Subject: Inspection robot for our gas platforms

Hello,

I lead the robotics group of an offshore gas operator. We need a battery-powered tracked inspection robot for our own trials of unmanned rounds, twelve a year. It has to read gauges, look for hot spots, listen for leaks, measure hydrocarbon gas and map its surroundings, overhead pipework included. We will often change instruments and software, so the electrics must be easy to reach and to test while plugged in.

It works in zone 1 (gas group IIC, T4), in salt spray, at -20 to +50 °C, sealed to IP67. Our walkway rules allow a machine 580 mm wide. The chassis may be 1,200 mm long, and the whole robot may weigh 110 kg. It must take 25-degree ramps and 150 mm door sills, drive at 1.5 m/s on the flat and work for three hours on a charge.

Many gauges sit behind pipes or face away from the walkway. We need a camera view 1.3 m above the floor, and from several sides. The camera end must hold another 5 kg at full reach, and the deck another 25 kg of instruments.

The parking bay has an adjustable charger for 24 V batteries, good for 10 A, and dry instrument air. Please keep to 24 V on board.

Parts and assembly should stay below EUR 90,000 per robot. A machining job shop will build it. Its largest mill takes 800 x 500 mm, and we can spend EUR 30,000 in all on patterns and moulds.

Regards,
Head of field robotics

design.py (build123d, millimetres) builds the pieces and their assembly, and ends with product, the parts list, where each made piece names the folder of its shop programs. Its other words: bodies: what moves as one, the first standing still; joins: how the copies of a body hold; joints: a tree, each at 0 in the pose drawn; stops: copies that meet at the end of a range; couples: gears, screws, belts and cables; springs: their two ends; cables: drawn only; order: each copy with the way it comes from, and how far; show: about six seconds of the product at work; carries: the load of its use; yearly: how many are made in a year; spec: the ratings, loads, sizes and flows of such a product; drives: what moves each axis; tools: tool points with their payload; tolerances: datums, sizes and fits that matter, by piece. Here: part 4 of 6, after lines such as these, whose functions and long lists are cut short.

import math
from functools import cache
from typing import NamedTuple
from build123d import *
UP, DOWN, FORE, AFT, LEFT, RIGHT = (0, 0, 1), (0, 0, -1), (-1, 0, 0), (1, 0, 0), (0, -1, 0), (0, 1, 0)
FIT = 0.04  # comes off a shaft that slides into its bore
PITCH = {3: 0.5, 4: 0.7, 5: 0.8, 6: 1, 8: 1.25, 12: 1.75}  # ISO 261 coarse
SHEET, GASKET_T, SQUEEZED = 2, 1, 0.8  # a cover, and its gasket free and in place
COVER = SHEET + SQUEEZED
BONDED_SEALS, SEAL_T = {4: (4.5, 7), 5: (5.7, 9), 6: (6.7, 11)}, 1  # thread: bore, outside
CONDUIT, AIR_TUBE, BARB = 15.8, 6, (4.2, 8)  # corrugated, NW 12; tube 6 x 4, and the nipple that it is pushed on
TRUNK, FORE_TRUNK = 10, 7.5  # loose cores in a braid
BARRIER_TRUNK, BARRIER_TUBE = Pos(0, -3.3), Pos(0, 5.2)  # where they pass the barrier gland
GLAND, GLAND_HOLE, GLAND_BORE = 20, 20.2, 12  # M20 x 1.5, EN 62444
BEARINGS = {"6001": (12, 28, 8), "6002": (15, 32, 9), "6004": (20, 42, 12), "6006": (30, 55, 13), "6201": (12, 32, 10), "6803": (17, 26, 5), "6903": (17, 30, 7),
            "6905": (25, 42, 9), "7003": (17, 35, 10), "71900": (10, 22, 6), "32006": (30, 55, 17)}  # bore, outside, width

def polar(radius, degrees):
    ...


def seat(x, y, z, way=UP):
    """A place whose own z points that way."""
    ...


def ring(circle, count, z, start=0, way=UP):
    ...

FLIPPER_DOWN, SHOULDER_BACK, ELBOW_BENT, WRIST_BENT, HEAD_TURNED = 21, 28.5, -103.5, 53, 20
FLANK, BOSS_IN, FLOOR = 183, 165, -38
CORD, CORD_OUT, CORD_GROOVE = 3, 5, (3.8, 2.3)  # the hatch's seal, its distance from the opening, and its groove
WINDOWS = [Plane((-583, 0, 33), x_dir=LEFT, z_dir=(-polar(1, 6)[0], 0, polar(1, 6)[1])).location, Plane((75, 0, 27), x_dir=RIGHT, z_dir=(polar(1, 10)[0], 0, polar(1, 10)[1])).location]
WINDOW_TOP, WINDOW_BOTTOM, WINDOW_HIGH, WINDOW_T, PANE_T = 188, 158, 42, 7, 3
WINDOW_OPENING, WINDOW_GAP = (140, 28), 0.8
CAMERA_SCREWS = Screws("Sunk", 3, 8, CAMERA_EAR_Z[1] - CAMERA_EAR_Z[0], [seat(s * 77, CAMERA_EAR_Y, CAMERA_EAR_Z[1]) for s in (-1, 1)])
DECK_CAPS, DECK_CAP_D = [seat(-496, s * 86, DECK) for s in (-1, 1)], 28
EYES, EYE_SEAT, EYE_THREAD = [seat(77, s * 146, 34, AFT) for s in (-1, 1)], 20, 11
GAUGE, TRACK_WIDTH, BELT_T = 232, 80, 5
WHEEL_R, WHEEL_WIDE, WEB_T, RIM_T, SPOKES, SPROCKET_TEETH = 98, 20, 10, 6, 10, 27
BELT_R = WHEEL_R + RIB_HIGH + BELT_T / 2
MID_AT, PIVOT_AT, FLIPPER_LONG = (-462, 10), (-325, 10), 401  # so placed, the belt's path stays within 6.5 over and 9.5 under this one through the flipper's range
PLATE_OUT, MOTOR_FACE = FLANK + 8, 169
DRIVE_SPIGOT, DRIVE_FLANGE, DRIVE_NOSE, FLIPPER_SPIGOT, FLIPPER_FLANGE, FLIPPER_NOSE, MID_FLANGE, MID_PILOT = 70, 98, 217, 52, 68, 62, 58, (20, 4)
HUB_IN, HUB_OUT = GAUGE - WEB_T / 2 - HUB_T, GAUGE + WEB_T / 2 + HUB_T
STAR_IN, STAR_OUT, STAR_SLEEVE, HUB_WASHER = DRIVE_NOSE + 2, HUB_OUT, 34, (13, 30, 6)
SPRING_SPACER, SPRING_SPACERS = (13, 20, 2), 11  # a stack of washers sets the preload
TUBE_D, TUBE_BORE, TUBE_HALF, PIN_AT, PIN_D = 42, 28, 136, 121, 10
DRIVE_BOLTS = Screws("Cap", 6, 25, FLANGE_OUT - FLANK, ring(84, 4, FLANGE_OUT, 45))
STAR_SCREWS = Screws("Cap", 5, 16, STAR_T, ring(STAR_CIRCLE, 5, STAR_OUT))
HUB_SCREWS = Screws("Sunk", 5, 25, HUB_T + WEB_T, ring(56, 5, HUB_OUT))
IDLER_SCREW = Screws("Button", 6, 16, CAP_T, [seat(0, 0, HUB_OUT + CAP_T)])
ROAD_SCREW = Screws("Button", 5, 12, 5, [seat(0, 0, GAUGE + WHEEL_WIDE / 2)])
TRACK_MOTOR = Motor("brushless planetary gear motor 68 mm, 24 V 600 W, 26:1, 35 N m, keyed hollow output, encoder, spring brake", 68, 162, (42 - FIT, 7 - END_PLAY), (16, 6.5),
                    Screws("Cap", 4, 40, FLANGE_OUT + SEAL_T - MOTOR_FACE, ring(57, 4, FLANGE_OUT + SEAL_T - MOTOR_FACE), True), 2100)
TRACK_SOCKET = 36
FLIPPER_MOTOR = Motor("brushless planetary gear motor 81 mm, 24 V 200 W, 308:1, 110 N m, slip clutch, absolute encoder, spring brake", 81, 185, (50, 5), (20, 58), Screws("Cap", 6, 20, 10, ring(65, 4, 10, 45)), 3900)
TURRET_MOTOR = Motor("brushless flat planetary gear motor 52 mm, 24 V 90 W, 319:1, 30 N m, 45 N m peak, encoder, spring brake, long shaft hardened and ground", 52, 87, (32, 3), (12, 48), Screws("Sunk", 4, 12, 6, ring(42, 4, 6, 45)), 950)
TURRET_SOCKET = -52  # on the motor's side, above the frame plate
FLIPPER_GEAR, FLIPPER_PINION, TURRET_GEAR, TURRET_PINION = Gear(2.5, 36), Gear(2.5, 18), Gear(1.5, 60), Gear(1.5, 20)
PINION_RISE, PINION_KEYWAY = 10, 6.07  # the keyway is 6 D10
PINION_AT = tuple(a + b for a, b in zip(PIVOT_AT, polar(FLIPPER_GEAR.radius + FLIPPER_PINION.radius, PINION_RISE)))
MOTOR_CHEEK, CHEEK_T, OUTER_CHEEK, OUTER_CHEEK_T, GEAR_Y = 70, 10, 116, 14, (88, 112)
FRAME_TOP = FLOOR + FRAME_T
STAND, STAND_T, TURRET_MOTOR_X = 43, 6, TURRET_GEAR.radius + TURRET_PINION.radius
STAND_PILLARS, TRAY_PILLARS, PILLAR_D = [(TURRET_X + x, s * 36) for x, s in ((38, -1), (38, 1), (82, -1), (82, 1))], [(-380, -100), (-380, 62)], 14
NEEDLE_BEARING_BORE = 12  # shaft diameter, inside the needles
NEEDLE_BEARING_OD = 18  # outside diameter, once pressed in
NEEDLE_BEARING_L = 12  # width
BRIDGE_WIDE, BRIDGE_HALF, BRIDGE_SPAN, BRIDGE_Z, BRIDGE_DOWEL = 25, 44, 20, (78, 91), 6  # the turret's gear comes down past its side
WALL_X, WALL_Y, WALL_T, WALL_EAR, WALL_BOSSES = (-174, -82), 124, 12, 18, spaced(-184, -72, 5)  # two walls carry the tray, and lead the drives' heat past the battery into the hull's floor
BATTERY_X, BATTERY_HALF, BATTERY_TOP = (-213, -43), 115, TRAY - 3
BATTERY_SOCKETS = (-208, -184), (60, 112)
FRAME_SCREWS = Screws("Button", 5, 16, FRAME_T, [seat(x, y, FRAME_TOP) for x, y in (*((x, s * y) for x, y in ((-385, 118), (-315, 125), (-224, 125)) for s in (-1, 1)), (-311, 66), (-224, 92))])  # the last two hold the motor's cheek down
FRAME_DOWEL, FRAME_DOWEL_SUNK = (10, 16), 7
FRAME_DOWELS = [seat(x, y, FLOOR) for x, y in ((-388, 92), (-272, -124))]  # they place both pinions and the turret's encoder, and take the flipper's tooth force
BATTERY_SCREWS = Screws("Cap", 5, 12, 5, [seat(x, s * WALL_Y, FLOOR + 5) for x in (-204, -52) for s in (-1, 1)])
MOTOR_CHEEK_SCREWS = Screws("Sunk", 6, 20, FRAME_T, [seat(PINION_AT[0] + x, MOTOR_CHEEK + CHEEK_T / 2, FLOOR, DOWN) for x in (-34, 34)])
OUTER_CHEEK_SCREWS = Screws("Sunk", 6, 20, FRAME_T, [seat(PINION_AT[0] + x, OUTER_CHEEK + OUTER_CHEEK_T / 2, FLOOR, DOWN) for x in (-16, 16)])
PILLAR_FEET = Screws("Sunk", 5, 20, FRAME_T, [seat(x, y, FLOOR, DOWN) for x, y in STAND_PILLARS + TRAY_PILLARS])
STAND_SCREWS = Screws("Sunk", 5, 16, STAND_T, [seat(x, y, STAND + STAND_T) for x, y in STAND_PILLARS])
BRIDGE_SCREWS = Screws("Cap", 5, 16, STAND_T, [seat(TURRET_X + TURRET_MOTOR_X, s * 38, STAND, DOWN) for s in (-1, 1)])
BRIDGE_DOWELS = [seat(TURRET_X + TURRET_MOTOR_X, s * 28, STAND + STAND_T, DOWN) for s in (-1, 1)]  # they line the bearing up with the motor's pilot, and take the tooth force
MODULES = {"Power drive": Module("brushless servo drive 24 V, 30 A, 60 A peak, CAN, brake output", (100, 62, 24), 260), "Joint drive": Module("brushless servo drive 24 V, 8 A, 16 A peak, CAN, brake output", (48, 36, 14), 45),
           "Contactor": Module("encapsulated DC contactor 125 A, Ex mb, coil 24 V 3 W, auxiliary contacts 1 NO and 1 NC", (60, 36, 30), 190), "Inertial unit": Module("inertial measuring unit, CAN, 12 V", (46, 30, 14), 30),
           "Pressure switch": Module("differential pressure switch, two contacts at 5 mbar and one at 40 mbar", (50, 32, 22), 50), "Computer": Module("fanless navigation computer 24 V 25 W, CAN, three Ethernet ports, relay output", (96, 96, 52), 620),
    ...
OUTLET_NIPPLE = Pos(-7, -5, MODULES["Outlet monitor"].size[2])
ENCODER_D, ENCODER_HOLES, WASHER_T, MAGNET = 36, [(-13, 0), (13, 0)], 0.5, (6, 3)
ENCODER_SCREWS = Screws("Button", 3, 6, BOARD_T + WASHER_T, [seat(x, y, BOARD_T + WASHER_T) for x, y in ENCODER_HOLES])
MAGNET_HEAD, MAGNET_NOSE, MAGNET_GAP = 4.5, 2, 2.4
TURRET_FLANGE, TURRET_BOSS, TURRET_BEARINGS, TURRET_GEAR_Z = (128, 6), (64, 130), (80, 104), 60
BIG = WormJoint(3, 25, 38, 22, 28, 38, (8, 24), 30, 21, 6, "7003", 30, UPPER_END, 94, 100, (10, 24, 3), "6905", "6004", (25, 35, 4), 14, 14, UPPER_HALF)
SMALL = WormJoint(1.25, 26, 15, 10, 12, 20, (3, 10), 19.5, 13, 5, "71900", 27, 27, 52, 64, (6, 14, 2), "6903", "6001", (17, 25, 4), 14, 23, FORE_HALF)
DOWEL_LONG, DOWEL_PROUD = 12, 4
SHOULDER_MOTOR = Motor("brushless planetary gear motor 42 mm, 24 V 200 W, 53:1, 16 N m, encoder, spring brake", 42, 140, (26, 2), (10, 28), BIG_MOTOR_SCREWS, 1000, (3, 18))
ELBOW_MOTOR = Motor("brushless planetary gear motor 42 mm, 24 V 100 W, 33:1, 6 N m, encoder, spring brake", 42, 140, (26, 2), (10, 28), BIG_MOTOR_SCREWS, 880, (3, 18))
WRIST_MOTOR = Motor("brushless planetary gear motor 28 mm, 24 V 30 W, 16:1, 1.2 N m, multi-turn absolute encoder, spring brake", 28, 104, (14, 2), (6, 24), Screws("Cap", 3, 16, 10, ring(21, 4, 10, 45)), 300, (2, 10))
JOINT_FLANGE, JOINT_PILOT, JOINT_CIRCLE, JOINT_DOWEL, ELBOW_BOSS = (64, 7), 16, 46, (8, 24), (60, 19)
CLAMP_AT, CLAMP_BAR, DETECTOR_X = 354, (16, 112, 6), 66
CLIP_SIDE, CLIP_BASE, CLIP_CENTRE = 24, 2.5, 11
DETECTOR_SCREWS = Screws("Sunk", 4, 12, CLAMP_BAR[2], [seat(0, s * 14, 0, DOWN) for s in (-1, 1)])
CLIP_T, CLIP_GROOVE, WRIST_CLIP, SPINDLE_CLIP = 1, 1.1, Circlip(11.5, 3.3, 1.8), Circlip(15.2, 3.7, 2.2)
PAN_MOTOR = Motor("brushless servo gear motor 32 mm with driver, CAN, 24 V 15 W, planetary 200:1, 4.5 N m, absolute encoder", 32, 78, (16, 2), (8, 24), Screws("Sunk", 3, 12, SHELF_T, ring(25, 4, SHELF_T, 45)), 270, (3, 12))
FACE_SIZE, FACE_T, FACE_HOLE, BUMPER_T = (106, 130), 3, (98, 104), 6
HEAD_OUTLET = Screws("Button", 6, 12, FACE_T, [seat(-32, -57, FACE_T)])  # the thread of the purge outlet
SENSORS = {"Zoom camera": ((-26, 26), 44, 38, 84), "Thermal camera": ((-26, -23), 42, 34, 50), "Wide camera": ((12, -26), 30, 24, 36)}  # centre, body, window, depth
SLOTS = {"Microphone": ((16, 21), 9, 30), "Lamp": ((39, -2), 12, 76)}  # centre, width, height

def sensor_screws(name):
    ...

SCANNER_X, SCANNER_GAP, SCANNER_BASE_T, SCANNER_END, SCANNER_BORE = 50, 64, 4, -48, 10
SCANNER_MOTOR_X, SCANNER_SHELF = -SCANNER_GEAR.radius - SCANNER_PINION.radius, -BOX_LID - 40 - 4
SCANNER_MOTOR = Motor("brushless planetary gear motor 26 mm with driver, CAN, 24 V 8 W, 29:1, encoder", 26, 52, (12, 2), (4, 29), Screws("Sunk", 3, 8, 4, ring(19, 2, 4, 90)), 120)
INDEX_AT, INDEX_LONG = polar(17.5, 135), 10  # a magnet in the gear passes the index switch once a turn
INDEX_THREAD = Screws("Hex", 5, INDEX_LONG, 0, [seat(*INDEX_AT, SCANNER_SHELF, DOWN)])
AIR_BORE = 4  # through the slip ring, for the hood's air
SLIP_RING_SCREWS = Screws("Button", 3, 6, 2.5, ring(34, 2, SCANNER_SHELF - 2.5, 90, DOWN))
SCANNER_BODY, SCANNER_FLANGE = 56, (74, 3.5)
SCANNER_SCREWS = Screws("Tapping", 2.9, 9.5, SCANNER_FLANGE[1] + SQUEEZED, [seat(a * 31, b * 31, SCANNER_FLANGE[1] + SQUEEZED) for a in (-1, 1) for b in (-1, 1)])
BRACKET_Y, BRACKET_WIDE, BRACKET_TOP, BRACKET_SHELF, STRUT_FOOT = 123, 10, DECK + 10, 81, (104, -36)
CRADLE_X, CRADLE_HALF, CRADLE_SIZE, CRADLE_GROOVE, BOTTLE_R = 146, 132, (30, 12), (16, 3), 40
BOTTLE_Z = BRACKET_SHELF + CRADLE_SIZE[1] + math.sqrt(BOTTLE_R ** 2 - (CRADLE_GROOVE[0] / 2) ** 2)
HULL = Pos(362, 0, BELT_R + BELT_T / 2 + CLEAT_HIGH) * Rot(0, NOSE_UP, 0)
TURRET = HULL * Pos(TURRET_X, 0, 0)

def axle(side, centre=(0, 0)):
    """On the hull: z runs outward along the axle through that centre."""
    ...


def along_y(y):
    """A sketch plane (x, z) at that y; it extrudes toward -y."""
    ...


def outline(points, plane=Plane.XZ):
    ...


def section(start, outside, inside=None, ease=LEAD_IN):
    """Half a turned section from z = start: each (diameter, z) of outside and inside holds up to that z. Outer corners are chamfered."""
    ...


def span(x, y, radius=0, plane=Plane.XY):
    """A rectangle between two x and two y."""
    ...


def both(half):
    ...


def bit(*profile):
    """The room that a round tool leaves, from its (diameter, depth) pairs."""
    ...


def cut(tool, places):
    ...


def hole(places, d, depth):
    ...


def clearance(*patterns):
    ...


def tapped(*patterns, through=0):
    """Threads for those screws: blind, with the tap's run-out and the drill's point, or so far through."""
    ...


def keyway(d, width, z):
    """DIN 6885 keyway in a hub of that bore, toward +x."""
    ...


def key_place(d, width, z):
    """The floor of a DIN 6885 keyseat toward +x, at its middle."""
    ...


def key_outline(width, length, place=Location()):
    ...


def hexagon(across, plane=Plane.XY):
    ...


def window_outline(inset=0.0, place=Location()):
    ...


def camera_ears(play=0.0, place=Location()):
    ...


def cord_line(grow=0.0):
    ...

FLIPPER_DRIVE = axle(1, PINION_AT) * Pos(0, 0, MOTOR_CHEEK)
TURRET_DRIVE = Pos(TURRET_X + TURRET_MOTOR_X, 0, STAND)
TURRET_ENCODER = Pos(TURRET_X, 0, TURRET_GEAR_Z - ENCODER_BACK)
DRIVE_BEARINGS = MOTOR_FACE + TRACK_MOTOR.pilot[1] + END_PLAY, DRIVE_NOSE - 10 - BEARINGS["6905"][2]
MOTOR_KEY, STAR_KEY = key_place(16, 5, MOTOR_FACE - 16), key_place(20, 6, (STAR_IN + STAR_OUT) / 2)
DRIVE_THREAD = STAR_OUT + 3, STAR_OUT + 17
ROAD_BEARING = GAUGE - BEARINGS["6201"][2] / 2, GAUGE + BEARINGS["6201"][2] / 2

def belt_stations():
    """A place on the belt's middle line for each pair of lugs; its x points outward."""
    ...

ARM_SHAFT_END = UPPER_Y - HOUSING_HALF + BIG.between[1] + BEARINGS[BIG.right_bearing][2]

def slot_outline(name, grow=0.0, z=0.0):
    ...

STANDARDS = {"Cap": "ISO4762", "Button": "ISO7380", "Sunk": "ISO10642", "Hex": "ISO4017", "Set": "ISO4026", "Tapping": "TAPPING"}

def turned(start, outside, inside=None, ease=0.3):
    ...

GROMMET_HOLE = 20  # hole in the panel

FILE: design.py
GROMMET_T = 3  # panel thickness
GROMMET_BORE = 15  # bore, for the cable
GROMMET_OD = 25  # flange diameter
GROMMET_F = 2  # flange thickness, each side
GROMMET_H = 7  # height over all
GROMMET_SKIN = 0  # skin that closes the bore at the outer face, 0 if open


def make_grommet_grommet():
    with BuildPart() as grommet:
        with Locations((0, 0, GROMMET_F / 2), (0, 0, -GROMMET_T - GROMMET_F / 2)):
            Cylinder(GROMMET_OD / 2, GROMMET_F)
        fillet(grommet.edges(), 0.4 * GROMMET_F)
        with Locations((0, 0, -GROMMET_T / 2)):
            Cylinder(GROMMET_HOLE / 2, GROMMET_T)  # the groove that the panel sits in
        with Locations((0, 0, GROMMET_F - GROMMET_SKIN)):
            Cylinder(GROMMET_BORE / 2, GROMMET_H - GROMMET_SKIN, align=(Align.CENTER, Align.CENTER, Align.MAX), mode=Mode.SUBTRACT)
        rims = grommet.edges().filter_by(GeomType.CIRCLE).filter_by(lambda e: abs(e.radius - GROMMET_BORE / 2) < 0.01).sort_by(Axis.Z)
        fillet(rims[:1] if GROMMET_SKIN else rims, 0.2 * GROMMET_F)
    return grommet.part


CLIP_HOLE = 1.7  # plier holes
CLIP_WIDE = 3.4  # width of a lug, along the ring
CLIP_GAP = 3.3  # gap between the lugs, fitted


def make_clip_ring(size):
    inner = size.groove / 2  # it sits on the groove's floor
    across = CLIP_GAP / 2 + CLIP_WIDE / 2  # from the middle to a plier hole
    with BuildPart() as ring:
        with BuildSketch() as flat:
            with Locations((0, 0.2 * size.back)):
                Circle(inner + 0.8 * size.back)  # off centre: the ring thins towards its lugs
            with Locations((-across, -0.6 * inner), (across, -0.6 * inner)):
                Rectangle(CLIP_WIDE, inner + size.lug, align=(Align.CENTER, Align.MAX))
            Circle(inner + size.lug, mode=Mode.INTERSECT)
            Circle(inner, mode=Mode.SUBTRACT)
            Rectangle(CLIP_GAP, inner + 2 * size.lug, align=(Align.CENTER, Align.MAX), mode=Mode.SUBTRACT)
            fillet(flat.vertices(), 0.15 * size.back)
            down = math.sqrt((inner + size.lug - CLIP_HOLE) ** 2 - across**2)
            with Locations((-across, -down), (across, -down)):
                Circle(CLIP_HOLE / 2, mode=Mode.SUBTRACT)  # for the pliers
        extrude(amount=CLIP_T)
    return ring.part


def key_high(width):
    """DIN 6885: square up to 6 wide."""
    return width - (width > 6)


def make_key(width, length):
    with BuildPart() as key:
        with BuildSketch():
            SlotOverall(length, width)
        extrude(amount=key_high(width))
        chamfer(key.faces().sort_by(Axis.Z)[0].edges() + key.faces().sort_by(Axis.Z)[-1].edges(), 0.3)
    return key.part


def make_pin(d, length):
    return turned(0, [(d, length)], ease=0.1 * d)


def make_motor_case(motor):
    d, long = motor.d, motor.length
    with BuildPart() as case:
        revolve(section(-long, [(0.8 * d, -0.82 * long), (d - 2, -0.42 * long), (d, 0), motor.pilot], ease=0.6), Axis.Z)
        hollow = motor is TRACK_MOTOR
        hole([seat(0, 0, motor.pilot[1])], 30.2 if hollow else motor.shaft[0] + 0.2, motor.pilot[1] + (TRACK_SOCKET + 2 if hollow else 8))
        tapped(motor.screws)
        if motor is TURRET_MOTOR:
            extrude(span(both(0.14 * d), (0.35 * d, d), plane=Plane.XY.offset(TURRET_SOCKET)), 4, both=True, mode=Mode.SUBTRACT)  # keyed socket
        else:
            extrude(span(both(0.14 * d), (-d, 0.2 * d), plane=Plane.XY.offset(-long)), 8, mode=Mode.SUBTRACT)  # keyed socket
    return case.part


def make_motor_output(motor):
    d, long = motor.shaft
    keyed = {FLIPPER_MOTOR.title: (6, GEAR_Y[0] - 1 - MOTOR_CHEEK, 26), TURRET_MOTOR.title: (4, TURRET_GEAR_Z - 1 - STAND, 17)}
    with BuildPart() as shaft:
        if motor is TRACK_MOTOR:
            revolve(section(-TRACK_SOCKET - 2, [(30, long)], [(0, -TRACK_SOCKET), (d, long)]), Axis.Z)
            keyway(d, 5, (-TRACK_SOCKET, long))
        elif motor.title in keyed:
            width, shoulder, key = keyed[motor.title]
            revolve(section(-8, [(d, motor.pilot[1] + 0.5), (d + 5, shoulder), (d - FIT / 2 if motor is FLIPPER_MOTOR else d - FIT, long)]), Axis.Z)
            extrude(key_outline(width - FIT, key - 2, key_place(d, width, shoulder + key / 2)), width)
        else:
            revolve(section(-8, [(d - FIT / 2, long)], ease=0.3), Axis.Z)
            if motor.key:
                width, key = motor.key
                extrude(key_outline(width - FIT / 2, key, key_place(d, width, long - 1 - key / 2)), width)
            else:
                extrude(span(both(d), (d / 2 - 0.5, d), plane=Plane.XY.offset(long)), -14, mode=Mode.SUBTRACT)
    return shaft.part


def make_module(name):
    length, width, high = MODULES[name].size
    with BuildPart() as unit:
        extrude(span(both(length / 2), both(width / 2), 2), 3)
        extrude(span(both(length / 2 - 8), both(width / 2 - 1), 2), high)
        for row in (1, -1)[:1 + name.endswith("block")]:
            extrude(span(both(length / 2 - 12), sorted(row * (width / 2 - edge) for edge in (10, 3)), plane=Plane.XY.offset(high)), -5, mode=Mode.SUBTRACT)  # keyed sockets
        clearance(MODULES[name].screws)
    return unit.part


def nipple(place):
    """For the air tube; it stands on that place."""
    d, long = BARB
    with Locations(place):
        add(bit((d, -long), (d, 0)))
    hole([place * Pos(0, 0, long)], 3, long + 4)


def make_outlet_monitor():
    with BuildPart() as unit:
        add(make_module("Outlet monitor"))
        nipple(OUTLET_NIPPLE)
        hole([OUTLET_NIPPLE * Pos(14, 0)], 6, 4)  # the intake
    return unit.part


def make_battery():
    with BuildPart() as pack:
        extrude(span(BATTERY_X, both(BATTERY_HALF), 6, Plane.XY.offset(FLOOR)), BATTERY_TOP - FLOOR)
        extrude(span(*BATTERY_SOCKETS, 3, Plane.XY.offset(BATTERY_TOP)), -5, mode=Mode.SUBTRACT)  # keyed sockets
        for x in {place.position.X for place in BATTERY_SCREWS.seats}:
            extrude(span((x - 8, x + 8), both(WALL_Y + 8), 4, Plane.XY.offset(FLOOR)), BATTERY_SCREWS.grip)
        clearance(BATTERY_SCREWS)
    return pack.part


def make_window_pane():
    with BuildPart() as pane:
        extrude(window_outline(4), PANE_T)
    return pane.part


def make_hull_camera():
    with BuildPart() as unit:
        extrude(span(both(WINDOW_OPENING[0] / 2 - 1), both(WINDOW_OPENING[1] / 2 - 1), 6), -34)
        extrude(camera_ears(), CAMERA_SCREWS.grip)
        cut(bit((22, 0), (12, 5)), [Pos(x, 0, 0) for x in (-53, 0, 53)])
        clearance(CAMERA_SCREWS)
    return unit.part


def stud(long=12, bore_d=0.0):
    """The M20 x 1.5 stud of a panel fitting."""
    revolve(section(-long, [(GLAND, 0.5)], [(bore_d, 0.5)], 0.4), Axis.Z)


def make_gland():
    """The conduit ends on the floor of its socket, and only the cores go on through the stud."""
    with BuildPart() as gland:
        stud(11, GLAND_BORE)
        for z, high in ((0, 3.5), (7, 10)):
            extrude(hexagon(22, Plane.XY.offset(z)), high)
        revolve(section(0, [(21, 20)]), Axis.Z)
        hole([seat(0, 0, 20)], CONDUIT + 0.4, 20)
        hole([seat(0, 0, 0)], GLAND_BORE, 1)
    return gland.part


def make_short_gland():
    with BuildPart() as gland:
        add(make_gland())
        split(bisect_by=Plane.XY.offset(-6), keep=Keep.TOP)
    return gland.part


def make_barrier_gland():
    """Its stud is filled with compound round the cores and the air tube, so that the conduit's air can go on only through the tube."""
    with BuildPart() as gland:
        add(make_short_gland())
        add(bit((CONDUIT + 1, 0), (CONDUIT + 1, 6)))
        hole([BARRIER_TRUNK], TRUNK, 6)
        hole([BARRIER_TUBE], AIR_TUBE, 6)
    return gland.part


def make_valve():
    with BuildPart() as valve:
        stud(8)
        extrude(hexagon(23), 6)
        revolve(section(5, [(17, 8), (21, 18)], [(0, 15), (9, 18)], 1), Axis.Z)
    return valve.part


FILL_TEE = Pos(0, 0, -12.5)


def make_fill_valve():
    with BuildPart() as valve:
        add(make_valve())
        add(bit((8, 8), (8, 16)))
        for way in (FORE, AFT):
            nipple(FILL_TEE * seat(0, 0, 0, way))
    return valve.part


def make_socket():
    with BuildPart() as socket:
        stud(8)
        extrude(span(both(13), both(13), 3), 2)
        revolve(section(1, [(21, 9)], [(0, 3), (17, 9)]), Axis.Z)
        with Locations(*ring(28, 4, 2, 45)):
            add(bit((2.6, -1.4), (4.4, -0.6), (4.4, 0)))  # the flange's screws
        with Locations(*ring(8, 4, 3)):
            add(bit((2, -4.5), (2, 0)))  # contacts
    return socket.part


def make_head_outlet():
    with BuildPart() as valve:
        revolve(section(-HEAD_OUTLET.length, [(HEAD_OUTLET.d, 0), (12, 4)], [(3, 4)], 0.5), Axis.Z)
        extrude(hexagon(4, Plane.XY.offset(4)), -2.5, mode=Mode.SUBTRACT)
        nipple(seat(0, 0, -HEAD_OUTLET.length, DOWN))
    return valve.part


def make_index_switch():
    with BuildPart() as switch:
        revolve(section(-INDEX_LONG, [(INDEX_THREAD.d, 0), (6, 14)], ease=0.4), Axis.Z)
        extrude(hexagon(8), 3)
    return switch.part


def make_plug(d, head):
    with BuildPart() as plug:
        revolve(section(-6, [(d, 0), (head, 3)], ease=0.6), Axis.Z)
        extrude(hexagon(d / 2.5, Plane.XY.offset(3)), -2.5, mode=Mode.SUBTRACT)
    return plug.part


def make_hood_plug():
    with BuildPart() as outlet:
        add(make_plug(7.9, 14))
        nipple(seat(0, 0, -6, DOWN))
        hole([Pos(0, 0, 3)], 3, 9)
    return outlet.part


def make_deck_cap():
    return turned(-9, [(DECK_CAP_D - 6.1, 0), (DECK_CAP_D, 2.5)], [(0, 1.5), (DECK_CAP_D - 5, 2.5)])


def make_regulator():
    with BuildPart() as unit:
        stud(8)
        revolve(section(0, [(32, 26), (20, 34), (28, 46)], ease=1.5), Axis.Z)
    return unit.part


def make_antenna_foot():
    with BuildPart() as foot:
        stud(8)
        revolve(section(0, [(26, 8), (21, 30)], ease=2), Axis.Z)
    return foot.part


def make_antenna_sleeve():
    return turned(30, [(20, 36), (17, 38), (20, 46), (17, 93), (19, 97)])


def make_antenna_rod():
    return turned(97, [(17, 178)])


def make_antenna_tip():
    return turned(178, [(18, 193)], ease=1)


def make_stop_body():
    return turned(-16, [(22, 0), (29.5, 11), (20, 23)])


def make_stop_head():
    with BuildPart() as head:
        revolve(section(23, [(38, 34), (36, 42)], ease=0), Axis.Z)
        fillet(head.edges().sort_by(Axis.Z)[-1], 5)
    return head.part


def make_stop_contacts():
    with BuildPart() as block:
        extrude(span(both(19), both(13), 2, Plane.XY.offset(-16)), -26)
    return block.part


def make_eye_bolt():
    with BuildPart() as eye:
        revolve(section(-EYE_THREAD, [(8, 0), (18, 6)]), Axis.Z)
        with Locations(Pos(0, 0, 17) * Rot(90, 0, 0)):
            Torus(12, 3.2)
    return eye.part


def make_conduit_clip(loop=True):
    with BuildPart() as clip:
        extrude(span(both(CLIP_SIDE / 2), both(CLIP_SIDE / 2), 1.5), CLIP_BASE)
        if loop:
            with BuildSketch(Plane.XZ):
                with Locations((0, CLIP_CENTRE)):
                    Circle(CONDUIT / 2 + 1.8)
                    Circle(CONDUIT / 2 + 0.2, mode=Mode.SUBTRACT)
            extrude(amount=6, both=True)
    return clip.part


DETECTOR_AXIS, DETECTOR_LEAN = Pos(DETECTOR_X - COVER - CLAMP_BAR[2], 0, 0), Rot(0, 2, 0)  # its foot tips the splash guard toward the arm
DETECTOR_AT = Pos(DETECTOR_X, 0, CLAMP_AT) * DETECTOR_LEAN
DETECTOR_GLAND = seat(0, 35, 112, RIGHT)
SPLASH_ROWS, BAND_ROWS, CAP_ROWS = [(-84, 40), (-62, 55), (-28, 70), (4, 77)], [(8, 80), (46, 84), (57, 84)], [(57, 83), (100, 80), (142, 71)]  # height, diameter
DETECTOR_RIB, LIGHT_PROUD, SPLASH_SEAM, SEAM = (24, 15, 3), 2.5, (-8, 75), (0.8, 0.6)  # a rib's width at its foot and top, and its height; the guard's seam and its diameter there; a seam's width and depth
DETECTOR_FOOT = DETECTOR_LEAN.inverse() * seat(-DETECTOR_AXIS.position.X - CLAMP_BAR[2], 0, 0, AFT) * Rot(0, 0, 90)


def barrel(rows):
    """A smooth round body through (z, diameter) rows."""
    with BuildPart() as body:
        with BuildSketch(Plane.XZ):
            with BuildLine():
                side = Spline(*((d / 2, z) for z, d in rows))
                Polyline(side @ 1, (0, rows[-1][0]), (0, rows[0][0]), side @ 0)
            make_face()
        revolve(axis=Axis.Z)
    return body.part


def ribbed(z, d):
    """The section of band and cap: a round with a flat rib at each of four corners."""
    foot, top, high = DETECTOR_RIB
    with BuildSketch(Plane.XY.offset(z)) as sketch:
        Circle(d / 2)
        with PolarLocations(d / 2, 4, start_angle=45):
            Polygon((-3, -foot / 2), (high, -top / 2), (high, top / 2), (-3, foot / 2), align=None)
    return sketch.sketch


def make_detector_body():
    lower, (seam, d), upper = BAND_ROWS
    back, (wide, deep) = -DETECTOR_AXIS.position.X, SEAM
    with BuildPart() as body:
        revolve(section(SPLASH_ROWS[-1][0], [(73, seam)], ease=0), Axis.Z)
        loft([ribbed(*lower), ribbed(seam, d)])
        extrude(ribbed(seam, d - 2 * deep), wide)  # the seam under its collar
        extrude(ribbed(seam + wide, upper[1]), upper[0] - seam - wide)
        extrude(outline([(back, -8), (-43, -8), (-43, 12), (-30, 12), (-30, 44), (back + 6, 44)], Plane(DETECTOR_LEAN.inverse() * Plane.XZ.location)), 20, both=True)  # the foot
        with BuildSketch(Plane.YZ.offset(d / 2 + 0.2)):  # the earthing lug
            with Locations((0, 59)):
                SlotOverall(19, 9, rotation=90)
            with Locations((0, 64)):
                Circle(2, mode=Mode.SUBTRACT)
        extrude(amount=1)
        with Locations(seat(d / 2, 0, 53, AFT)):
            add(bit((5, -4), (6.5, -3), (6.5, 1)))
        tapped(DETECTOR_SCREWS.on(DETECTOR_FOOT))
    return body.part


def splash_seam(proud):
    (z, d), (wide, deep) = SPLASH_SEAM, SEAM
    revolve(span((d / 2 + proud - deep, d), (z, z + wide), plane=Plane.XZ), Axis.Z, mode=Mode.SUBTRACT)


def make_splash_guard():
    with BuildPart() as guard:
        add(barrel(SPLASH_ROWS))
        fillet(guard.edges().sort_by(Axis.Z)[0], 2.5)
        hole([seat(0, 0, SPLASH_ROWS[0][0], DOWN)], 10, 3)
        for y, way in ((-24, LEFT), (24, RIGHT)):
            for slot in ((-27, -15), (-34, -30)):  # gas inlets
                extrude(span(both(14), slot, 1, along_y(y)), 16, dir=way, mode=Mode.SUBTRACT)
        for y in both(6):  # the catches under its collar
            extrude(span((y - 4, y + 4), (-5, 1), 1, Plane.YZ.offset(35)), 6, mode=Mode.SUBTRACT)
        splash_seam(0)
    return guard.part


def make_status_light():
    with BuildPart() as light:
        add(barrel([(z, d + 2 * LIGHT_PROUD) for z, d in SPLASH_ROWS]))
        add(barrel(SPLASH_ROWS), mode=Mode.SUBTRACT)
        extrude(outline([(-5, -62), (5, -62), (9.5, -22), (9.5, 3), (-9.5, 3), (-9.5, -22)]), 50, mode=Mode.INTERSECT)
        splash_seam(LIGHT_PROUD)
    return light.part


def make_detector_cap():
    top, d = CAP_ROWS[-1]
    with BuildPart() as cap:
        loft([ribbed(*row) for row in CAP_ROWS])
        loft([ribbed(top, d), ribbed(top + 3, d - 5)])
        hole([Rot(0, 0, -135) * seat(CAP_ROWS[0][1] / 2 + DETECTOR_RIB[2], 0, 68, AFT)], 9, 5)  # the recess of its locking screw
        hole([DETECTOR_GLAND * Pos(0, 0, 6)], 27, 6)
        hole([DETECTOR_GLAND], GLAND, 9)
    return cap.part


def make_sensor(name):
    with BuildPart() as unit:
        if name in SENSORS:
            (x, y), body, window, deep = SENSORS[name]
            extrude(span((x - body / 2, x + body / 2), (y - body / 2, y + body / 2), 3), -deep)
            cut(bit((window - 4, 0), (window - 12, 4), (window - 12, 7), (window - 18, 9)), [Pos(x, y, 0)])
        else:
            (x, y), wide, high = SLOTS[name]
            extrude(span((x - wide / 2 - 1, x + wide / 2 + 1), (y - high / 2 - 10, y + high / 2 + 10), 3), -18)
            extrude(slot_outline(name, -0.4), FACE_T - 1)
        tapped(sensor_screws(name))
    return unit.part


def make_sensor_window(name):
    return turned(0, [(SENSORS[name][2] - 0.2, FACE_T - 0.5)])


def make_scanner():
    with BuildPart() as unit:
        extrude(span(both(SCANNER_BODY / 2), both(SCANNER_BODY / 2), 8), -22)
        extrude(span(both(SCANNER_FLANGE[0] / 2), both(SCANNER_FLANGE[0] / 2), 7), SCANNER_FLANGE[1])
        clearance(SCANNER_SCREWS.on(Pos(0, 0, -SQUEEZED)))
    return unit.part


def make_scanner_window():
    return turned(SCANNER_FLANGE[1], [(64, 26)])


def make_scanner_crown():
    with BuildPart() as crown:
        with BuildSketch(Plane.XZ):
            with BuildLine():
                Polyline((36, 32), (40, 30), (40, 26), (0, 26), (0, 46), (16, 46))
                TangentArc((16, 46), (36, 32), tangent=(1, 0))
            make_face()
        revolve(axis=Axis.Z)
        extrude(span((32.5, 37), both(10), 1, Plane.XY.offset(SCANNER_FLANGE[1])), 24)  # the post in its blind sector
        extrude(span((30, 46), both(11), 4, Plane.XY.offset(26)), 5)
        with Locations(*((42.5, y, 31) for y in both(6))):
            add(bit((2.6, -1.4), (4.4, -0.6), (4.4, 0)))  # its screws
    return crown.part


def make_slip_ring():
    with BuildPart() as case:
        revolve(section(SCANNER_SHELF - 26, [(22, SCANNER_SHELF)], [(AIR_BORE, SCANNER_SHELF - 8), (SCANNER_BORE + 0.2, SCANNER_SHELF)]), Axis.Z)
        extrude(key_outline(14, 42, Pos(0, 0, SCANNER_SHELF)), -SLIP_RING_SCREWS.grip)
        hole([seat(0, 0, SCANNER_SHELF)], SCANNER_BORE + 0.2, 8)
        clearance(SLIP_RING_SCREWS)
    return case.part


def make_slip_ring_rotor():
    return turned(SCANNER_SHELF - 8, [(SCANNER_BORE - 0.1, SCANNER_END + 8)], [(SCANNER_BORE - 1.5, SCANNER_END + 8)])


def make_post():
    with BuildPart() as post:
        extrude(hexagon(5.5), -40)
        revolve(section(-1, [(3, 6)], ease=0.3), Axis.Z)
        hole([seat(0, 0, -40, DOWN)], 3, 9)
    return post.part


def make_gas_bottle():
    with BuildPart() as bottle:
        with BuildSketch(Plane.XZ) as sketch:
            add(span((0, BOTTLE_R), (-132, 104)))
            fillet(sketch.vertices().group_by(Axis.X)[-1], 26)
            add(span((0, 13), (100, 132)))
        revolve(axis=Axis.Z)
    return bottle.part


def make_bottle_strap():
    with BuildPart() as strap:
        for grow, mode in ((0.8, Mode.ADD), (0, Mode.SUBTRACT)):
            with BuildSketch(Plane.XZ):
                with BuildLine():
                    wide, touch = CRADLE_SIZE[0] / 2, polar(BOTTLE_R, -42)
                    Polyline((-touch[0], touch[1]), (-wide, BRACKET_SHELF - BOTTLE_Z), (wide, BRACKET_SHELF - BOTTLE_Z), touch)
                    ThreePointArc(touch, (0, BOTTLE_R), (-touch[0], touch[1]))
                make_face()
                if grow:
                    offset(amount=grow)
            extrude(amount=6, both=True, mode=mode)
    return strap.part


# ---------------------------------------------------------------- list of pieces

ALU, STAINLESS, SPRING_STEEL = "aluminium 6061-T6", "stainless steel 316", "stainless steel 304"
SHAFT_STEEL = "stainless steel 420"
BLACK, BRIGHT, STEEL = "#232325 anodised", "aluminium", "stainless steel"
MADE = [
    ("aluminium A356", "#b48a74 paint", ["Hull"]),
    ("aluminium 5052-H32", "#b48a74 paint", ["Hatch"]),
    ("rubber NBR", "#38393b rubber", ["Track cleat", "Face bumper", "Side bumper", "Arm pad", "Arm bumper", "Tip bumper"]),  # antistatic; the cleats, 80 Shore A, drain the robot's charge to the floor
    ("PA6-GF30", "#b4b5b2 plastic", ["Cleat bar"]),
    ("rubber EPDM", "#232325 rubber", ["Arm front gasket", "Arm back gasket", "Knuckle gasket", "Dome gasket", "Forearm gasket", "Elbow gasket", "Lid gasket", "Wrist gasket", "Head gasket", "Box gasket", "Scanner gasket"]),  # 50 Shore A
    (ALU, BRIGHT, ["Side plate", "Deck rail", "Frame plate", "Motor cheek", "Outer cheek", "Stand pillar", "Tray pillar", "Turret stand", "Pinion bridge", "Tray", "Tray wall", "Drive cartridge", "Flipper cartridge", "Roller bracket", "Arm bearing block", "Arm motor mount", "Arm rib",
                   "Wrist bearing block", "Wrist motor mount", "Forearm rib", "Pan shelf", "Pan collar", "Spindle hub", "Scanner shelf", "Guard bracket", "Bottle cradle"]),
    (ALU, BLACK, ["Window frame", "Drive wheel", "Idler wheel", "Idler hub", "Hub ring", "Flipper beam", "Flipper collar", "Guide block", "Carrier", "Turret flange", "Turret base", "Turret housing", "Turret cover", "Joint spacer",
                  "Upper arm left", "Upper arm right", "Arm end", "Arm step", "Arm front cover", "Arm back cover", "Shoulder cover", "Elbow cover", "Encoder dome", "Clamp bar", "Forearm left", "Forearm right", "Forearm end", "Forearm tip",
                  "Forearm top cover", "Forearm bottom cover", "Elbow cap", "Cable lid", "Wrist box", "Wrist front cover", "Wrist back cover", "Head frame", "Head cover", "Face plate", "Thermal bezel",
                  "Box side", "Box floor", "Box top", "Box front cover", "Box back cover", "Scanner base", "Stop collar"]),
    (STAINLESS, STEEL, ["Mid axle", "Front axle", "Axle cap", "Road axle", "Road cap", "Roller axle", "Idler spacer", "Lever", "Magnet screw", "Spindle housing", "Scanner collar", "Pan shaft", "Guard", "Guard left end", "Guard right end"]),
    (STAINLESS, "blackened steel", ["Scanner shaft"]),
    (SHAFT_STEEL, STEEL, ["Drive shaft", "Flipper shaft", "Guide rod", "Arm shaft", "Wrist shaft"]),
    (SHAFT_STEEL, "blackened steel", ["Turret shaft", "Star hub"]),
    (SPRING_STEEL, STEEL, ["Track spring"]),
    ("alloy steel 42CrMo4", "blackened steel", ["Cross tube", "Flipper gear", "Flipper pinion", "Turret gear", "Turret pinion", "Arm worm", "Wrist worm", "Arm wheel hub", "Wrist wheel hub"]),  # bought quenched and tempered; teeth and threads are hardened
    ("brass C360", "brass", ["Scanner gear", "Scanner pinion"]),
    ("acetal (POM)", "#1f1f20 plastic", ["Road wheel", "Rub strip", "Track lug"]),  # antistatic
    ("PA12", "#232325 plastic", ["Scanner hood"]),  # sealed with conductive paint, which the base's screws earth
    ("PA12", "grey plastic", ["Potting shell"]),
    ("FR4", "green plastic", ["Safety board", "Purge board", "Encoder board"]),
]
pieces = {name: {"folder": name.lower().replace(" ", "_"), "material": material, "finish": finish} for material, finish, names in MADE for name in names}
pieces["Flipper roller"] = {**pieces["Road wheel"], "finish": "white plastic"}
MOTORS = {"Track": TRACK_MOTOR, "Flipper": FLIPPER_MOTOR, "Turret": TURRET_MOTOR, "Shoulder": SHOULDER_MOTOR, "Elbow": ELBOW_MOTOR, "Wrist": WRIST_MOTOR, "Pan": PAN_MOTOR, "Scanner": SCANNER_MOTOR}


def thread(d, pitch, start, end, male=False, place=Location()):
    return {"male": male, "d": d, "pitch": pitch, "from": list((place * Pos(0, 0, start)).position), "to": list((place * Pos(0, 0, end)).position)}


def threads_for(screws):
    return [thread(screws.d, PITCH[screws.d], -screws.grip, -screws.length - 1.5 * PITCH[screws.d], place=place) for place in screws.seats]


def stud_thread(long):
    return [thread(GLAND, 1.5, 0, -long, True)]


def buy(name, title, material=None, finish=None, grams=None, threads=None, **more):
    given = {"bought": title, "material": material, "finish": finish, "grams": grams, "threads": threads, **more}
    pieces[name] = {key: value for key, value in given.items() if value}
    return name

for name, motor in MOTORS.items():
    buy(f"{name} motor", motor.title, "steel", "dark grey paint", motor.grams, threads_for(motor.screws))
    buy(f"{name} motor output", motor.title, "steel", "bright steel")
for name, module in MODULES.items():
    buy(name, module.title, "aluminium", "dark grey paint", module.grams)
for name, title, grams in (("Zoom camera", "30x zoom block camera, Ethernet, 12 V 5 W", 260), ("Thermal camera", "thermal camera 640 x 512, Ethernet, 12 V 2 W", 110), ("Wide camera", "wide-angle camera, Ethernet, 12 V 2 W", 50),
                           ("Microphone", "ultrasound microphone module 12 V", 15), ("Lamp", "LED lamp bar 12 V 5 W", 35)):
    buy(name, title, "aluminium", "chrome" if name == "Lamp" else "#2c3640 paint", grams, threads_for(sensor_screws(name)))
for name, (_, _, window, _) in SENSORS.items():
    buy(f"{name} window", f"{'germanium' if name.startswith('Thermal') else 'toughened glass'} window {window} x 2.5", "glass", "#6f8894 plastic" if name.startswith("Thermal") else "clear", 6)
STOP, ANTENNA, SCANNER, DETECTOR = "emergency stop button 22 mm, 38 mm head, twist release, 2 NC, IP67", "rod antenna 2.4 GHz, Ex, M20 stud", "laser scanner 270 degrees, 30 m, Ethernet, 12 V 8 W", "infrared gas detector, Ex d, 24 V 5 W, with splash guard and status lights"
SLIP_RING, NEEDLE_BEARING = "through-bore slip ring 22 mm, 18 ways, Ethernet, 2 A", "drawn cup needle bearing HK1212, {} x {} x {}".format(NEEDLE_BEARING_BORE, NEEDLE_BEARING_OD, NEEDLE_BEARING_L)
buy("Battery", "lithium-ion pack 25.2 V 36 Ah, flameproof case, with protection board, thermistor, outlets fused at 100 A and 10 A, and a 10 A charging inlet behind two blocking diodes", "aluminium", "blue paint", 7500)
buy("Track", "endless toothed belt 80 x 5 x 2140, antistatic polyurethane on aramid cords, 84 teeth 9 high with a tracking groove, punched", "rubber", "#cbc3b6 rubber", 1250)
for name, joint, grams in (("Arm worm wheel", BIG, 750), ("Wrist worm wheel", SMALL, 50)):
    buy(name, f"throated worm wheel, module {joint.module}, {joint.teeth} teeth, for a single-start worm of {joint.worm_d} mm, aluminium bronze CuAl10Ni, bore {joint.wheel_bore} H7 with keyway", "bronze", "bronze", grams)
buy("Window pane", "toughened glass pane 3 mm", "glass", "clear", 45)
buy("Hull camera", "potted driving camera with two LED lamps and two mounting ears, Ethernet, 12 V 6 W", "aluminium", "#2c3640 paint", 170)
buy("Gland", "conduit gland M20 x 1.5 for NW 12, Ex e, with sealing ring", "brass", "nickel", None, stud_thread(11))
buy("Short gland", "conduit gland M20 x 1.5 for NW 12, Ex e, with sealing ring, short thread", "brass", "nickel", None, stud_thread(6))
buy("Barrier gland", "barrier conduit gland M20 x 1.5 for NW 12, Ex e, with sealing ring and compound, short thread", "brass", "nickel", 25, stud_thread(6))
buy("Gland nut", "gland lock nut M20 x 1.5", "brass", "nickel", None, [thread(GLAND, 1.5, 0, 3)])
buy("Fill valve", "purge valve M20 x 1.5, with sealing ring and tee for two tubes", "stainless steel", STEEL, 45, stud_thread(8))
buy("Relief valve", "relief valve 50 mbar, M20 x 1.5, with sealing ring", "stainless steel", STEEL, 45, stud_thread(8))
buy("Charging socket", "circular charging socket, keyed, IP67, 4 poles, 10 A", "aluminium", BLACK, 25, stud_thread(8))
buy("Arm plug", "screw plug M20 x 1.5, with sealing ring", "stainless steel", STEEL, 15, stud_thread(6))
buy("Hood plug", "vent 8 mm with spark barrier and 4 mm nipple", "stainless steel", STEEL, 4)
buy("Head outlet", "vent M6 with spark barrier, sealing ring and 4 mm nipple", "stainless steel", STEEL, 5, [thread(HEAD_OUTLET.d, PITCH[HEAD_OUTLET.d], 0, -HEAD_OUTLET.length, True)])
buy("Index switch", "Hall switch M5, 24 V", "stainless steel", STEEL, 5, [thread(INDEX_THREAD.d, PITCH[INDEX_THREAD.d], 0, -INDEX_LONG, True)])
buy("Main switch", "flush piezo switch 28 mm, Ex i, IP68", "stainless steel", STEEL, 25)
buy("Deck vent", "flush membrane vent 28 mm, IP67, with 4 mm tube fitting", "stainless steel", STEEL, 25)
buy("Hatch seal", f"O-ring cord {CORD} mm, NBR 50 Shore A, spliced endless, {cord_line().wire().length:.0f} long", "rubber", "black rubber", 12)
buy("Grommet", "rubber grommet for a 20 mm hole, 20 x 15, 3 mm panel", "rubber", "black rubber", 2.17, flexible=True)
buy("Circlip", "shaft circlip DIN 471 12 x 1, groove 11.5 x 1.1", "spring steel", "blackened steel", 0.496)
buy("Spindle circlip", "shaft circlip DIN 471 16 x 1, groove 15.2 x 1.1", "spring steel", "blackened steel", 0.8)
buy("Flipper shim", "shim ring DIN 988 45 x 55 x 1", "spring steel", "bright steel", 6)
buy("Regulator", "two-stage pressure regulator 200 bar to 10 mbar, M20 stud with sealing ring", "brass", "nickel", 190, stud_thread(8))
buy("Gas bottle", "composite air bottle 0.8 l, 200 bar, with valve", "aluminium", BLACK, 850)
buy("Bottle strap", "stainless band clamp 12 x 0.8", "stainless steel", STEEL, 22, flexible=True)
buy("Antenna foot", ANTENNA, "pa6", "black plastic", 25, stud_thread(8))
buy("Antenna sleeve", ANTENNA, "stainless steel", STEEL, 50)
buy("Antenna rod", ANTENNA, "pa6", "white plastic", 25)
buy("Antenna tip", ANTENNA, "stainless steel", STEEL, 10)
buy("Stop button", STOP, "pa6", "black plastic", 14, [thread(22, 1.5, 0, -16, True)])
buy("Stop button head", STOP, "pa6", "#d9483b plastic", 14)
buy("Stop button nut", STOP, "pa6", "grey plastic", 4, [thread(22, 1.5, 0, 6)])
buy("Stop button contacts", STOP, "pa6", "grey plastic", 28)
buy("Eye bolt", "eye bolt M8, stainless", "stainless steel", STEEL, 45, [thread(8, PITCH[8], 0, -EYE_THREAD, True)])
buy("Conduit clip", "self-adhesive conduit clip 16 mm", "pa6", "white plastic", 4)
buy("Tie mount", "self-adhesive cable tie mount 24 x 24", "pa6", "white plastic", 2)
buy("Detector body", DETECTOR, "stainless steel", STEEL, 900, threads_for(DETECTOR_SCREWS.on(DETECTOR_FOOT)))
buy("Splash guard", DETECTOR, "pa6", "black plastic", 90)
buy("Status light", DETECTOR, "pc", "#f0705a plastic", 3)
buy("Detector cap", DETECTOR, "pa6", "black plastic", 250, [thread(GLAND, 1.5, 0, -9, place=DETECTOR_GLAND)])
buy("Laser scanner", SCANNER, "aluminium", BLACK, 240)
buy("Scanner window", SCANNER, "pc", "#3a3d45 plastic", 40)
buy("Scanner crown", SCANNER, "aluminium", "#2e2a27 plastic", 90)
buy("Slip ring", SLIP_RING, "pa6", "black plastic", 25)
buy("Slip ring rotor", SLIP_RING, "pa6", "black plastic")
buy("Post", "hexagon standoff M3 x 40, male 6", "brass", "nickel", 8, [thread(3, PITCH[3], 0, 6, True), thread(3, PITCH[3], -40, -31)])
buy("Board spacer", "nylon spacer sleeve 3.2 x 6 x 6", "pa6", "white plastic", 0.2)
buy("Cable sleeve", "PVC sleeve 2.7 x 3.4 x 14", "PVC", "white plastic")
buy("Rod bush", "wrapped plain bush 12 x 14 x 25, PTFE on bronze", "phosphor bronze", "bronze", 8)
buy("Potting", "polyurethane potting resin, UL 94 V-0, for Ex mb", "polyurethane resin", "black plastic", 120)
buy("Needle bearing cup", NEEDLE_BEARING, "case-hardened sheet steel", "bright steel", 5.5)
buy("Needle bearing needles", NEEDLE_BEARING, "bearing steel 100Cr6 needles in a steel cage", "bright steel", 4.5)
buy("Spring spacer", "small washer DIN 433 M12, {} x {} x {}".format(*SPRING_SPACER), "stainless steel", STEEL, 2.8)
buy("Hub washer", "heavy washer DIN 7349 M12", "stainless steel", STEEL)
buy("Rod washer", "large washer ISO 7093 M5", "stainless steel", STEEL, 1.5)
for name, title in (("Board washer", "NYLON M3"), ("Dome nut", "DIN1587 M12"), ("Lock nut", "ISO4035 M8"), ("Clamp nut", "ISO7040 M6"), ("Magnet", "MAGNET 6x3")):
    buy(name, title, finish=STEEL if "nut" in name else None)
for name, size in (("Short pin", (PIN_D, 40)), ("Long pin", (PIN_D, 55)), ("Joint dowel", JOINT_DOWEL), ("Frame dowel", FRAME_DOWEL), ("Arm dowel", (BIG.dowel, DOWEL_LONG)), ("Wrist dowel", (SMALL.dowel, DOWEL_LONG)), ("Bridge dowel", (BRIDGE_DOWEL, DOWEL_LONG))):
    buy(name, "hardened pull dowel DIN 7979 D, {} m6 x {}".format(*size), "bearing steel 100Cr6", "ground steel")
pieces["Drive shaft"]["threads"] = [thread(12, PITCH[12], *DRIVE_THREAD, True)]
pieces["Magnet screw"]["threads"] = [thread(8, PITCH[8], -2.5, -13, True)]
for name, end, way in (("Turret shaft", TURRET_GEAR_Z, 1), ("Arm shaft", ARM_SHAFT_END, -1)):
    pieces[name]["threads"] = [thread(8, PITCH[8], end + 0.5 * way, end + 15.5 * way)]

# ---------------------------------------------------------------- where each copy lies, and the order of assembly

places, bodies, joins, joints, couples, drives, springs, stops = {}, {"hull": []}, [], [], [], [], [], []


def point(place, *local):
    return [round(v, 3) for v in (place * Pos(*local or (0, 0, 0))).position]


def pointing(place, way=UP):
    return [round(v, 6) for v in (place * Pos(way)).position - place.position]


def lay(name, body, place):
    places.setdefault(name, []).append(place)
    bodies.setdefault(body, []).append(f"{name}-{len(places[name])}")
    return bodies[body][-1]


def step(steps, copies, place, way=UP, travel=250):
    steps.append({"put": copies, "from": pointing(place, way), "travel": travel} if steps else {"put": copies})


def fit(steps, name, body, place, way=UP, to=None, by=None):
    """Lays one copy, which comes from that way of its own, and is joined to another."""
    copy = lay(name, body, place)
    step(steps, [copy], place, way)
    if to:
        joins.append([copy, to, by])
    return copy


def fasten(steps, screws, body, *frames):
    """Drives those screws in, all that point one way in one step."""
    name = buy(f"{screws.kind} screw {screws.d}x{screws.length}", f"{STANDARDS[screws.kind]} {'' if screws.kind == 'Tapping' else 'M'}{screws.d}x{screws.length}", finish=STEEL)
    ways = {}
    for place in screws.on(*frames).seats:
        if screws.sealed:
            title = "bonded seal M{}, {} x {} x 1, nitrile".format(screws.d, *BONDED_SEALS[screws.d])
            fit(steps, buy(f"Bonded seal M{screws.d}", title, "stainless steel", STEEL), body, place * Pos(0, 0, -SEAL_T))
        ways.setdefault(tuple(round(v, 3) for v in pointing(place)), (place, []))[1].append(lay(name, body, place))
    for place, copies in ways.values():
        step(steps, copies, place, UP, screws.length + 4)
    return copies


def bring(steps, name, group, place, way=UP, path=None):
    """Brings in a group that was built aside."""
    steps.append({"group": name, "steps": group})
    steps.append({"put": [f"@{name}"], **({"path": [pointing(place, move) for move in path]} if path else {"from": pointing(place, way), "travel": 420})})


def bearing(steps, number, place, way, outer, inner, housing=None, shaft=None, on_shaft="press"):
    """A ball or roller bearing, its rings on the bodies outer and inner, pressed into housing, and pressed onto shaft or slid on with retaining compound."""
    d, outside, wide = BEARINGS[number]
    kind = {"3": "taper roller bearing {}", "7": "angular contact ball bearing {} AC"}.get(number[0], "ball bearing {} 2RS" if number in ("6905", "6006") else None)
    title = f"{kind.format(number)}, {d} x {outside} x {wide}" if kind else f"BEARING {number}"
    rings = [lay(buy(f"Bearing {number} {part}", title, *(("bearing steel 100Cr6", "ground steel") if kind else ())), body, place) for part, body in (("outer", outer), ("inner", inner))]
    step(steps, rings, place, way)
    joins.extend([copy, other, by] for copy, other, by in zip(rings, (housing, shaft), ("press", on_shaft)) if other)
    return rings


def seal(steps, size, body, place, housing):
    name = "x".join(map(str, size))
    return fit(steps, buy(f"Shaft seal {name}", f"rotary shaft seal {name.replace('x', ' x ')}, type A, fkm", "rubber", "black rubber", round(size[0] * size[2] / 16, 1)), body, place, UP, housing, "press")


def o_ring(steps, bore_d, place, body="hull"):
    steps.append({"put": [lay(buy(f"O-ring {bore_d - 4}x2", f"ORING {bore_d - 4}x2"), body, place)], "in_place": "opened"})


def key(steps, width, length, body, place, shaft):
    title, grams = f"parallel key DIN6885 A {width} x {key_high(width)} x {length}, steel C45", round(width * key_high(width) * length * 0.0074, 1)
    fit(steps, buy(f"Key {width}x{length}", title, "steel C45", "bright steel", grams), body, place * Rot(0, 0, 90), UP, shaft, "press")


def circlip(steps, name, body, place):
    steps.append({"put": [lay(name, body, place)], "in_place": "opened"})


def motor(steps, name, body, turns, place, way=DOWN, turn=0):
    parts = [lay(f"{name} motor", body, place), lay(f"{name} motor output", turns, place * Rot(0, 0, turn))]
    step(steps, parts, place, way)
    fasten(steps, MOTORS[name].screws, body, place)
    return parts


def module(steps, name, body, place):
    fit(steps, name, body, place)
    fasten(steps, MODULES[name].screws, body, place)


def fitting(steps, name, body, place, wall):
    """A panel fitting and its lock nut."""
    copy = fit(steps, name, body, place)
    fit(steps, "Gland nut", body, place * Pos(0, 0, -wall) * Rot(180, 0, 0))
    return copy


def unit(steps, body, parts, way=UP):
    """The parts of one bought unit."""
    copies = [lay(name, body, place) for name, place in parts]
    step(steps, copies, parts[0][1], way)
    return copies


def clip(steps, body, place, on, name="Conduit clip"):
    fit(steps, name, body, place, UP, on, "glue")
    return place * Pos(0, 0, CLIP_CENTRE)


def encoder(steps, body, place):
    for spot in ENCODER_HOLES:
        fit(steps, "Board washer", body, place * Pos(*spot))
    fit(steps, "Encoder board", body, place * Pos(0, 0, WASHER_T))
    fasten(steps, ENCODER_SCREWS, body, place)


def close_shaft(steps, body, place):
    screw = fit(steps, "Magnet screw", body, place)
    fit(steps, "Magnet", body, place * Pos(0, 0, MAGNET_HEAD + MAGNET_NOSE - MAGNET[1]), UP, screw, "glue")


def hinge(name, on, place, way=UP, span_deg=None, moves=None):
    joints.append({"name": name, "type": "hinge", "on": on, "moves": moves or name, "at": point(place), "axis": pointing(place, way), **({"range": list(span_deg)} if span_deg else {})})


def drive(joint, by, rated, peak, speed, brake=False):
    drives.append({"joint": joint, "by": by, "rated": rated, "peak": peak, "speed": speed, "brake": brake})


def meshed(gear, pinion, gear_angle, toward):
    """The angle of a pinion that lies toward that direction from its gear."""
    return toward + 180 + 180 / pinion.teeth - (gear_angle - toward) * gear.teeth / pinion.teeth


def flipper_frame(side):
    return HULL * axle(side, PIVOT_AT) * Rot(0, 0, 180 - side * FLIPPER_DOWN)


def inner_frame(order):
    steps, stand, bridge, cheek, outer = [], [], [], [], []
    fit(steps, "Frame plate", "hull", HULL)
    for name, spots in (("Stand pillar", STAND_PILLARS), ("Tray pillar", TRAY_PILLARS)):
        for spot in spots:
            fit(steps, name, "hull", HULL * Pos(*spot, FRAME_TOP))
    fasten(steps, PILLAR_FEET, "hull", HULL)
    fit(stand, "Turret stand", "hull", HULL)
    turn = meshed(TURRET_GEAR, TURRET_PINION, 0, 0)
    parts = motor(stand, "Turret", "hull", "turret pinion", HULL * TURRET_DRIVE, turn=turn)
    pinion = fit(stand, "Turret pinion", "turret pinion", TURRET * Pos(TURRET_MOTOR_X, 0, 0) * Rot(0, 0, turn), UP, parts[1], "glue")  # keyed, with retaining compound
    arch, place = fit(bridge, "Pinion bridge", "hull", HULL), TURRET * Pos(TURRET_MOTOR_X, 0, (sum(BRIDGE_Z) - NEEDLE_BEARING_L) / 2)
    rings = [lay("Needle bearing cup", "hull", place), lay("Needle bearing needles", "turret pinion", place)]
    step(bridge, rings, place)
    joins.append([rings[0], arch, "press"])
    for place in BRIDGE_DOWELS:
        fit(bridge, "Bridge dowel", "hull", HULL * place * Pos(0, 0, DOWEL_PROUD - DOWEL_LONG), UP, arch, "press")
    bring(stand, "pinion bridge", bridge, HULL)
    fasten(stand, BRIDGE_SCREWS, "hull", HULL)
    encoder(stand, "hull", HULL * TURRET_ENCODER)
    bring(steps, "turret drive", stand, HULL)
    fasten(steps, STAND_SCREWS, "hull", HULL)
    hinge("turret pinion", "hull", HULL * TURRET_DRIVE)
    drive("turret", parts, 85, 120, 30, True)  # 30 N m x 3 x 0.95
    couples.append({"follows": "turret pinion", "drive": "turret", "ratio": -TURRET_GEAR.teeth / TURRET_PINION.teeth, "between": [pinion, "Turret gear-1"]})
    fit(cheek, "Motor cheek", "hull", HULL)
    turn, place = meshed(FLIPPER_GEAR, FLIPPER_PINION, 180 - FLIPPER_DOWN, -PINION_RISE), HULL * axle(1, PINION_AT)
    parts = motor(cheek, "Flipper", "hull", "flipper pinion", HULL * FLIPPER_DRIVE, turn=turn)
    pinion = fit(cheek, "Flipper pinion", "flipper pinion", place * Rot(0, 0, turn), UP, parts[1], "glue")  # keyed, with retaining compound
    housing = fit(outer, "Outer cheek", "hull", HULL)
    bearing(outer, "6004", place * Pos(0, 0, OUTER_CHEEK), DOWN, "hull", "flipper pinion", housing, parts[1], "glue")
    bring(cheek, "outer cheek", outer, HULL, RIGHT)
    bring(steps, "flipper drive", cheek, HULL)
    fasten(steps, MOTOR_CHEEK_SCREWS, "hull", HULL)
    fasten(steps, OUTER_CHEEK_SCREWS, "hull", HULL)
    hinge("flipper pinion", "hull", place * Pos(0, 0, GEAR_Y[0]))
    hinge("flippers", "hull", HULL * axle(1, PIVOT_AT), span_deg=(FLIPPER_DOWN - 40, FLIPPER_DOWN + 70))
    drive("flippers", parts, 200, 300, 12, True)
    couples.append({"follows": "flipper pinion", "drive": "flippers", "ratio": -FLIPPER_GEAR.teeth / FLIPPER_PINION.teeth, "between": [pinion, "Flipper gear-1"]})
    bring(order, "inner frame", steps, HULL, path=[(0, 0, 2), (114, 0, 0), (0, 0, 170)])
    for place in FRAME_DOWELS:
        fit(order, "Frame dowel", "hull", HULL * place * Pos(0, 0, -FRAME_DOWEL_SUNK), UP, "Hull-1", "press")
    fasten(order, FRAME_SCREWS, "hull", HULL)
    tube = []
    fit(tube, "Cross tube", "flippers", flipper_frame(1))
    fit(tube, "Flipper gear", "flippers", flipper_frame(1))
    bring(order, "cross tube", tube, HULL, path=[(-8, 0, -1.4), (0, 0, 170)])


def hull_fittings(order):
    for k, window in enumerate(WINDOWS):
        steps, place = [], HULL * window
        fit(order, "Hull camera", "hull", place)
        fasten(order, CAMERA_SCREWS, "hull", place)
        frame = fit(steps, "Window frame", "hull", place)
        fit(steps, "Window pane", "hull", place, DOWN, frame, "glue")
        bring(order, f"window {k + 1}", steps, place)
        joins.append([frame, "Hull-1", "glue"])
    for eye in EYES:
        fit(order, "Eye bolt", "hull", HULL * eye)
    for name, spot in zip(("Main switch", "Deck vent"), DECK_CAPS):
        fit(order, name, "hull", HULL * spot, UP, "Hull-1", "glue")


def small_wheel(steps, name, body, on, place, stub):
    """A road wheel or roller, its cap toward +z."""
    group = []
    tyre = fit(group, name, body, place)
    bearing(group, "6201", place * Pos(0, 0, ROAD_BEARING[0]), DOWN, body, on, tyre, stub)
    bring(steps, body, group, place)
    fit(steps, "Road cap", on, place)
    fasten(steps, ROAD_SCREW, on, place)
    hinge(body, on, place * Pos(0, 0, GAUGE))


def idler(steps, body, on, place, stub, cap):
    group = []
    rim = fit(group, "Idler wheel", body, place)
    hub = fit(group, "Idler hub", body, place)
    fit(group, "Hub ring", body, place, DOWN)
    fasten(group, HUB_SCREWS, body, place)
    bearing(group, "6002", place * Pos(0, 0, HUB_IN), DOWN, body, on, hub, stub)
    fit(group, "Idler spacer", on, place)
    bearing(group, "6002", place * Pos(0, 0, HUB_OUT - BEARINGS["6002"][2]), UP, body, on, hub, stub)
    bring(steps, body, group, cap)
    fit(steps, "Axle cap", on, cap * Pos(0, 0, HUB_OUT))
    fasten(steps, IDLER_SCREW, on, cap)
    joints.append({"name": body, "type": "hinge", "on": on, "moves": body, "at": point(place, 0, 0, GAUGE), "axis": list(RIGHT)})
    return rim


def sprocket_frame(side):
    """The drive wheel stands with a gap on a tooth of the belt."""
    first_rib = next(station for station in belt_stations() if station.position.length < BELT_R + 0.01 and station.position.Y > 0).position
    return HULL * axle(side) * Rot(0, 0, -side * (math.degrees(math.atan2(first_rib.Y, first_rib.X)) + 180 / SPROCKET_TEETH))


def track_drive(order, word, side):
    body, place, steps = f"{word} drive", HULL * axle(side), []
    spun = sprocket_frame(side)
    shaft = fit(steps, "Drive shaft", body, spun)
    rings = [bearing(steps, "6905", place * Pos(0, 0, z), way, "hull", body, None, shaft) for z, way in zip(DRIVE_BEARINGS, (DOWN, UP))]
    cartridge = fit(steps, "Drive cartridge", "hull", place)
    joins.extend([outer, cartridge, "press"] for outer, _ in rings)
    seal(steps, (25, 40, 7), "hull", place * Pos(0, 0, DRIVE_NOSE - 7), cartridge)
    key(steps, 5, 32, body, spun * MOTOR_KEY, shaft)
    key(steps, 6, 22, body, spun * STAR_KEY, shaft)
    socket_up = place * Rot(0, 0, 180 * (side < 0))
    parts = motor(steps, "Track", "hull", body, socket_up * Pos(0, 0, MOTOR_FACE), turn=(socket_up.inverse() * spun).orientation.Z)
    o_ring(steps, DRIVE_SPIGOT, place * Pos(0, 0, FLANK - 6))
    bring(order, f"{word} cartridge", steps, place)
    fasten(order, DRIVE_BOLTS, "hull", place)
    hinge(body, "hull", HULL * Pos(0, side * GAUGE, 0), RIGHT)
    drive(body, parts, 35, 70, 1020, True)


def star_hub(order, word, side):
    """It goes through the drive wheel, which already hangs in the track, and onto the shaft."""
    body, spun = f"{word} drive", sprocket_frame(side)
    fit(order, "Star hub", body, spun)
    fasten(order, STAR_SCREWS, body, spun)
    fit(order, "Hub washer", body, spun * Pos(0, 0, STAR_OUT))
    fit(order, "Dome nut", body, spun * Pos(0, 0, STAR_OUT + HUB_WASHER[2]))
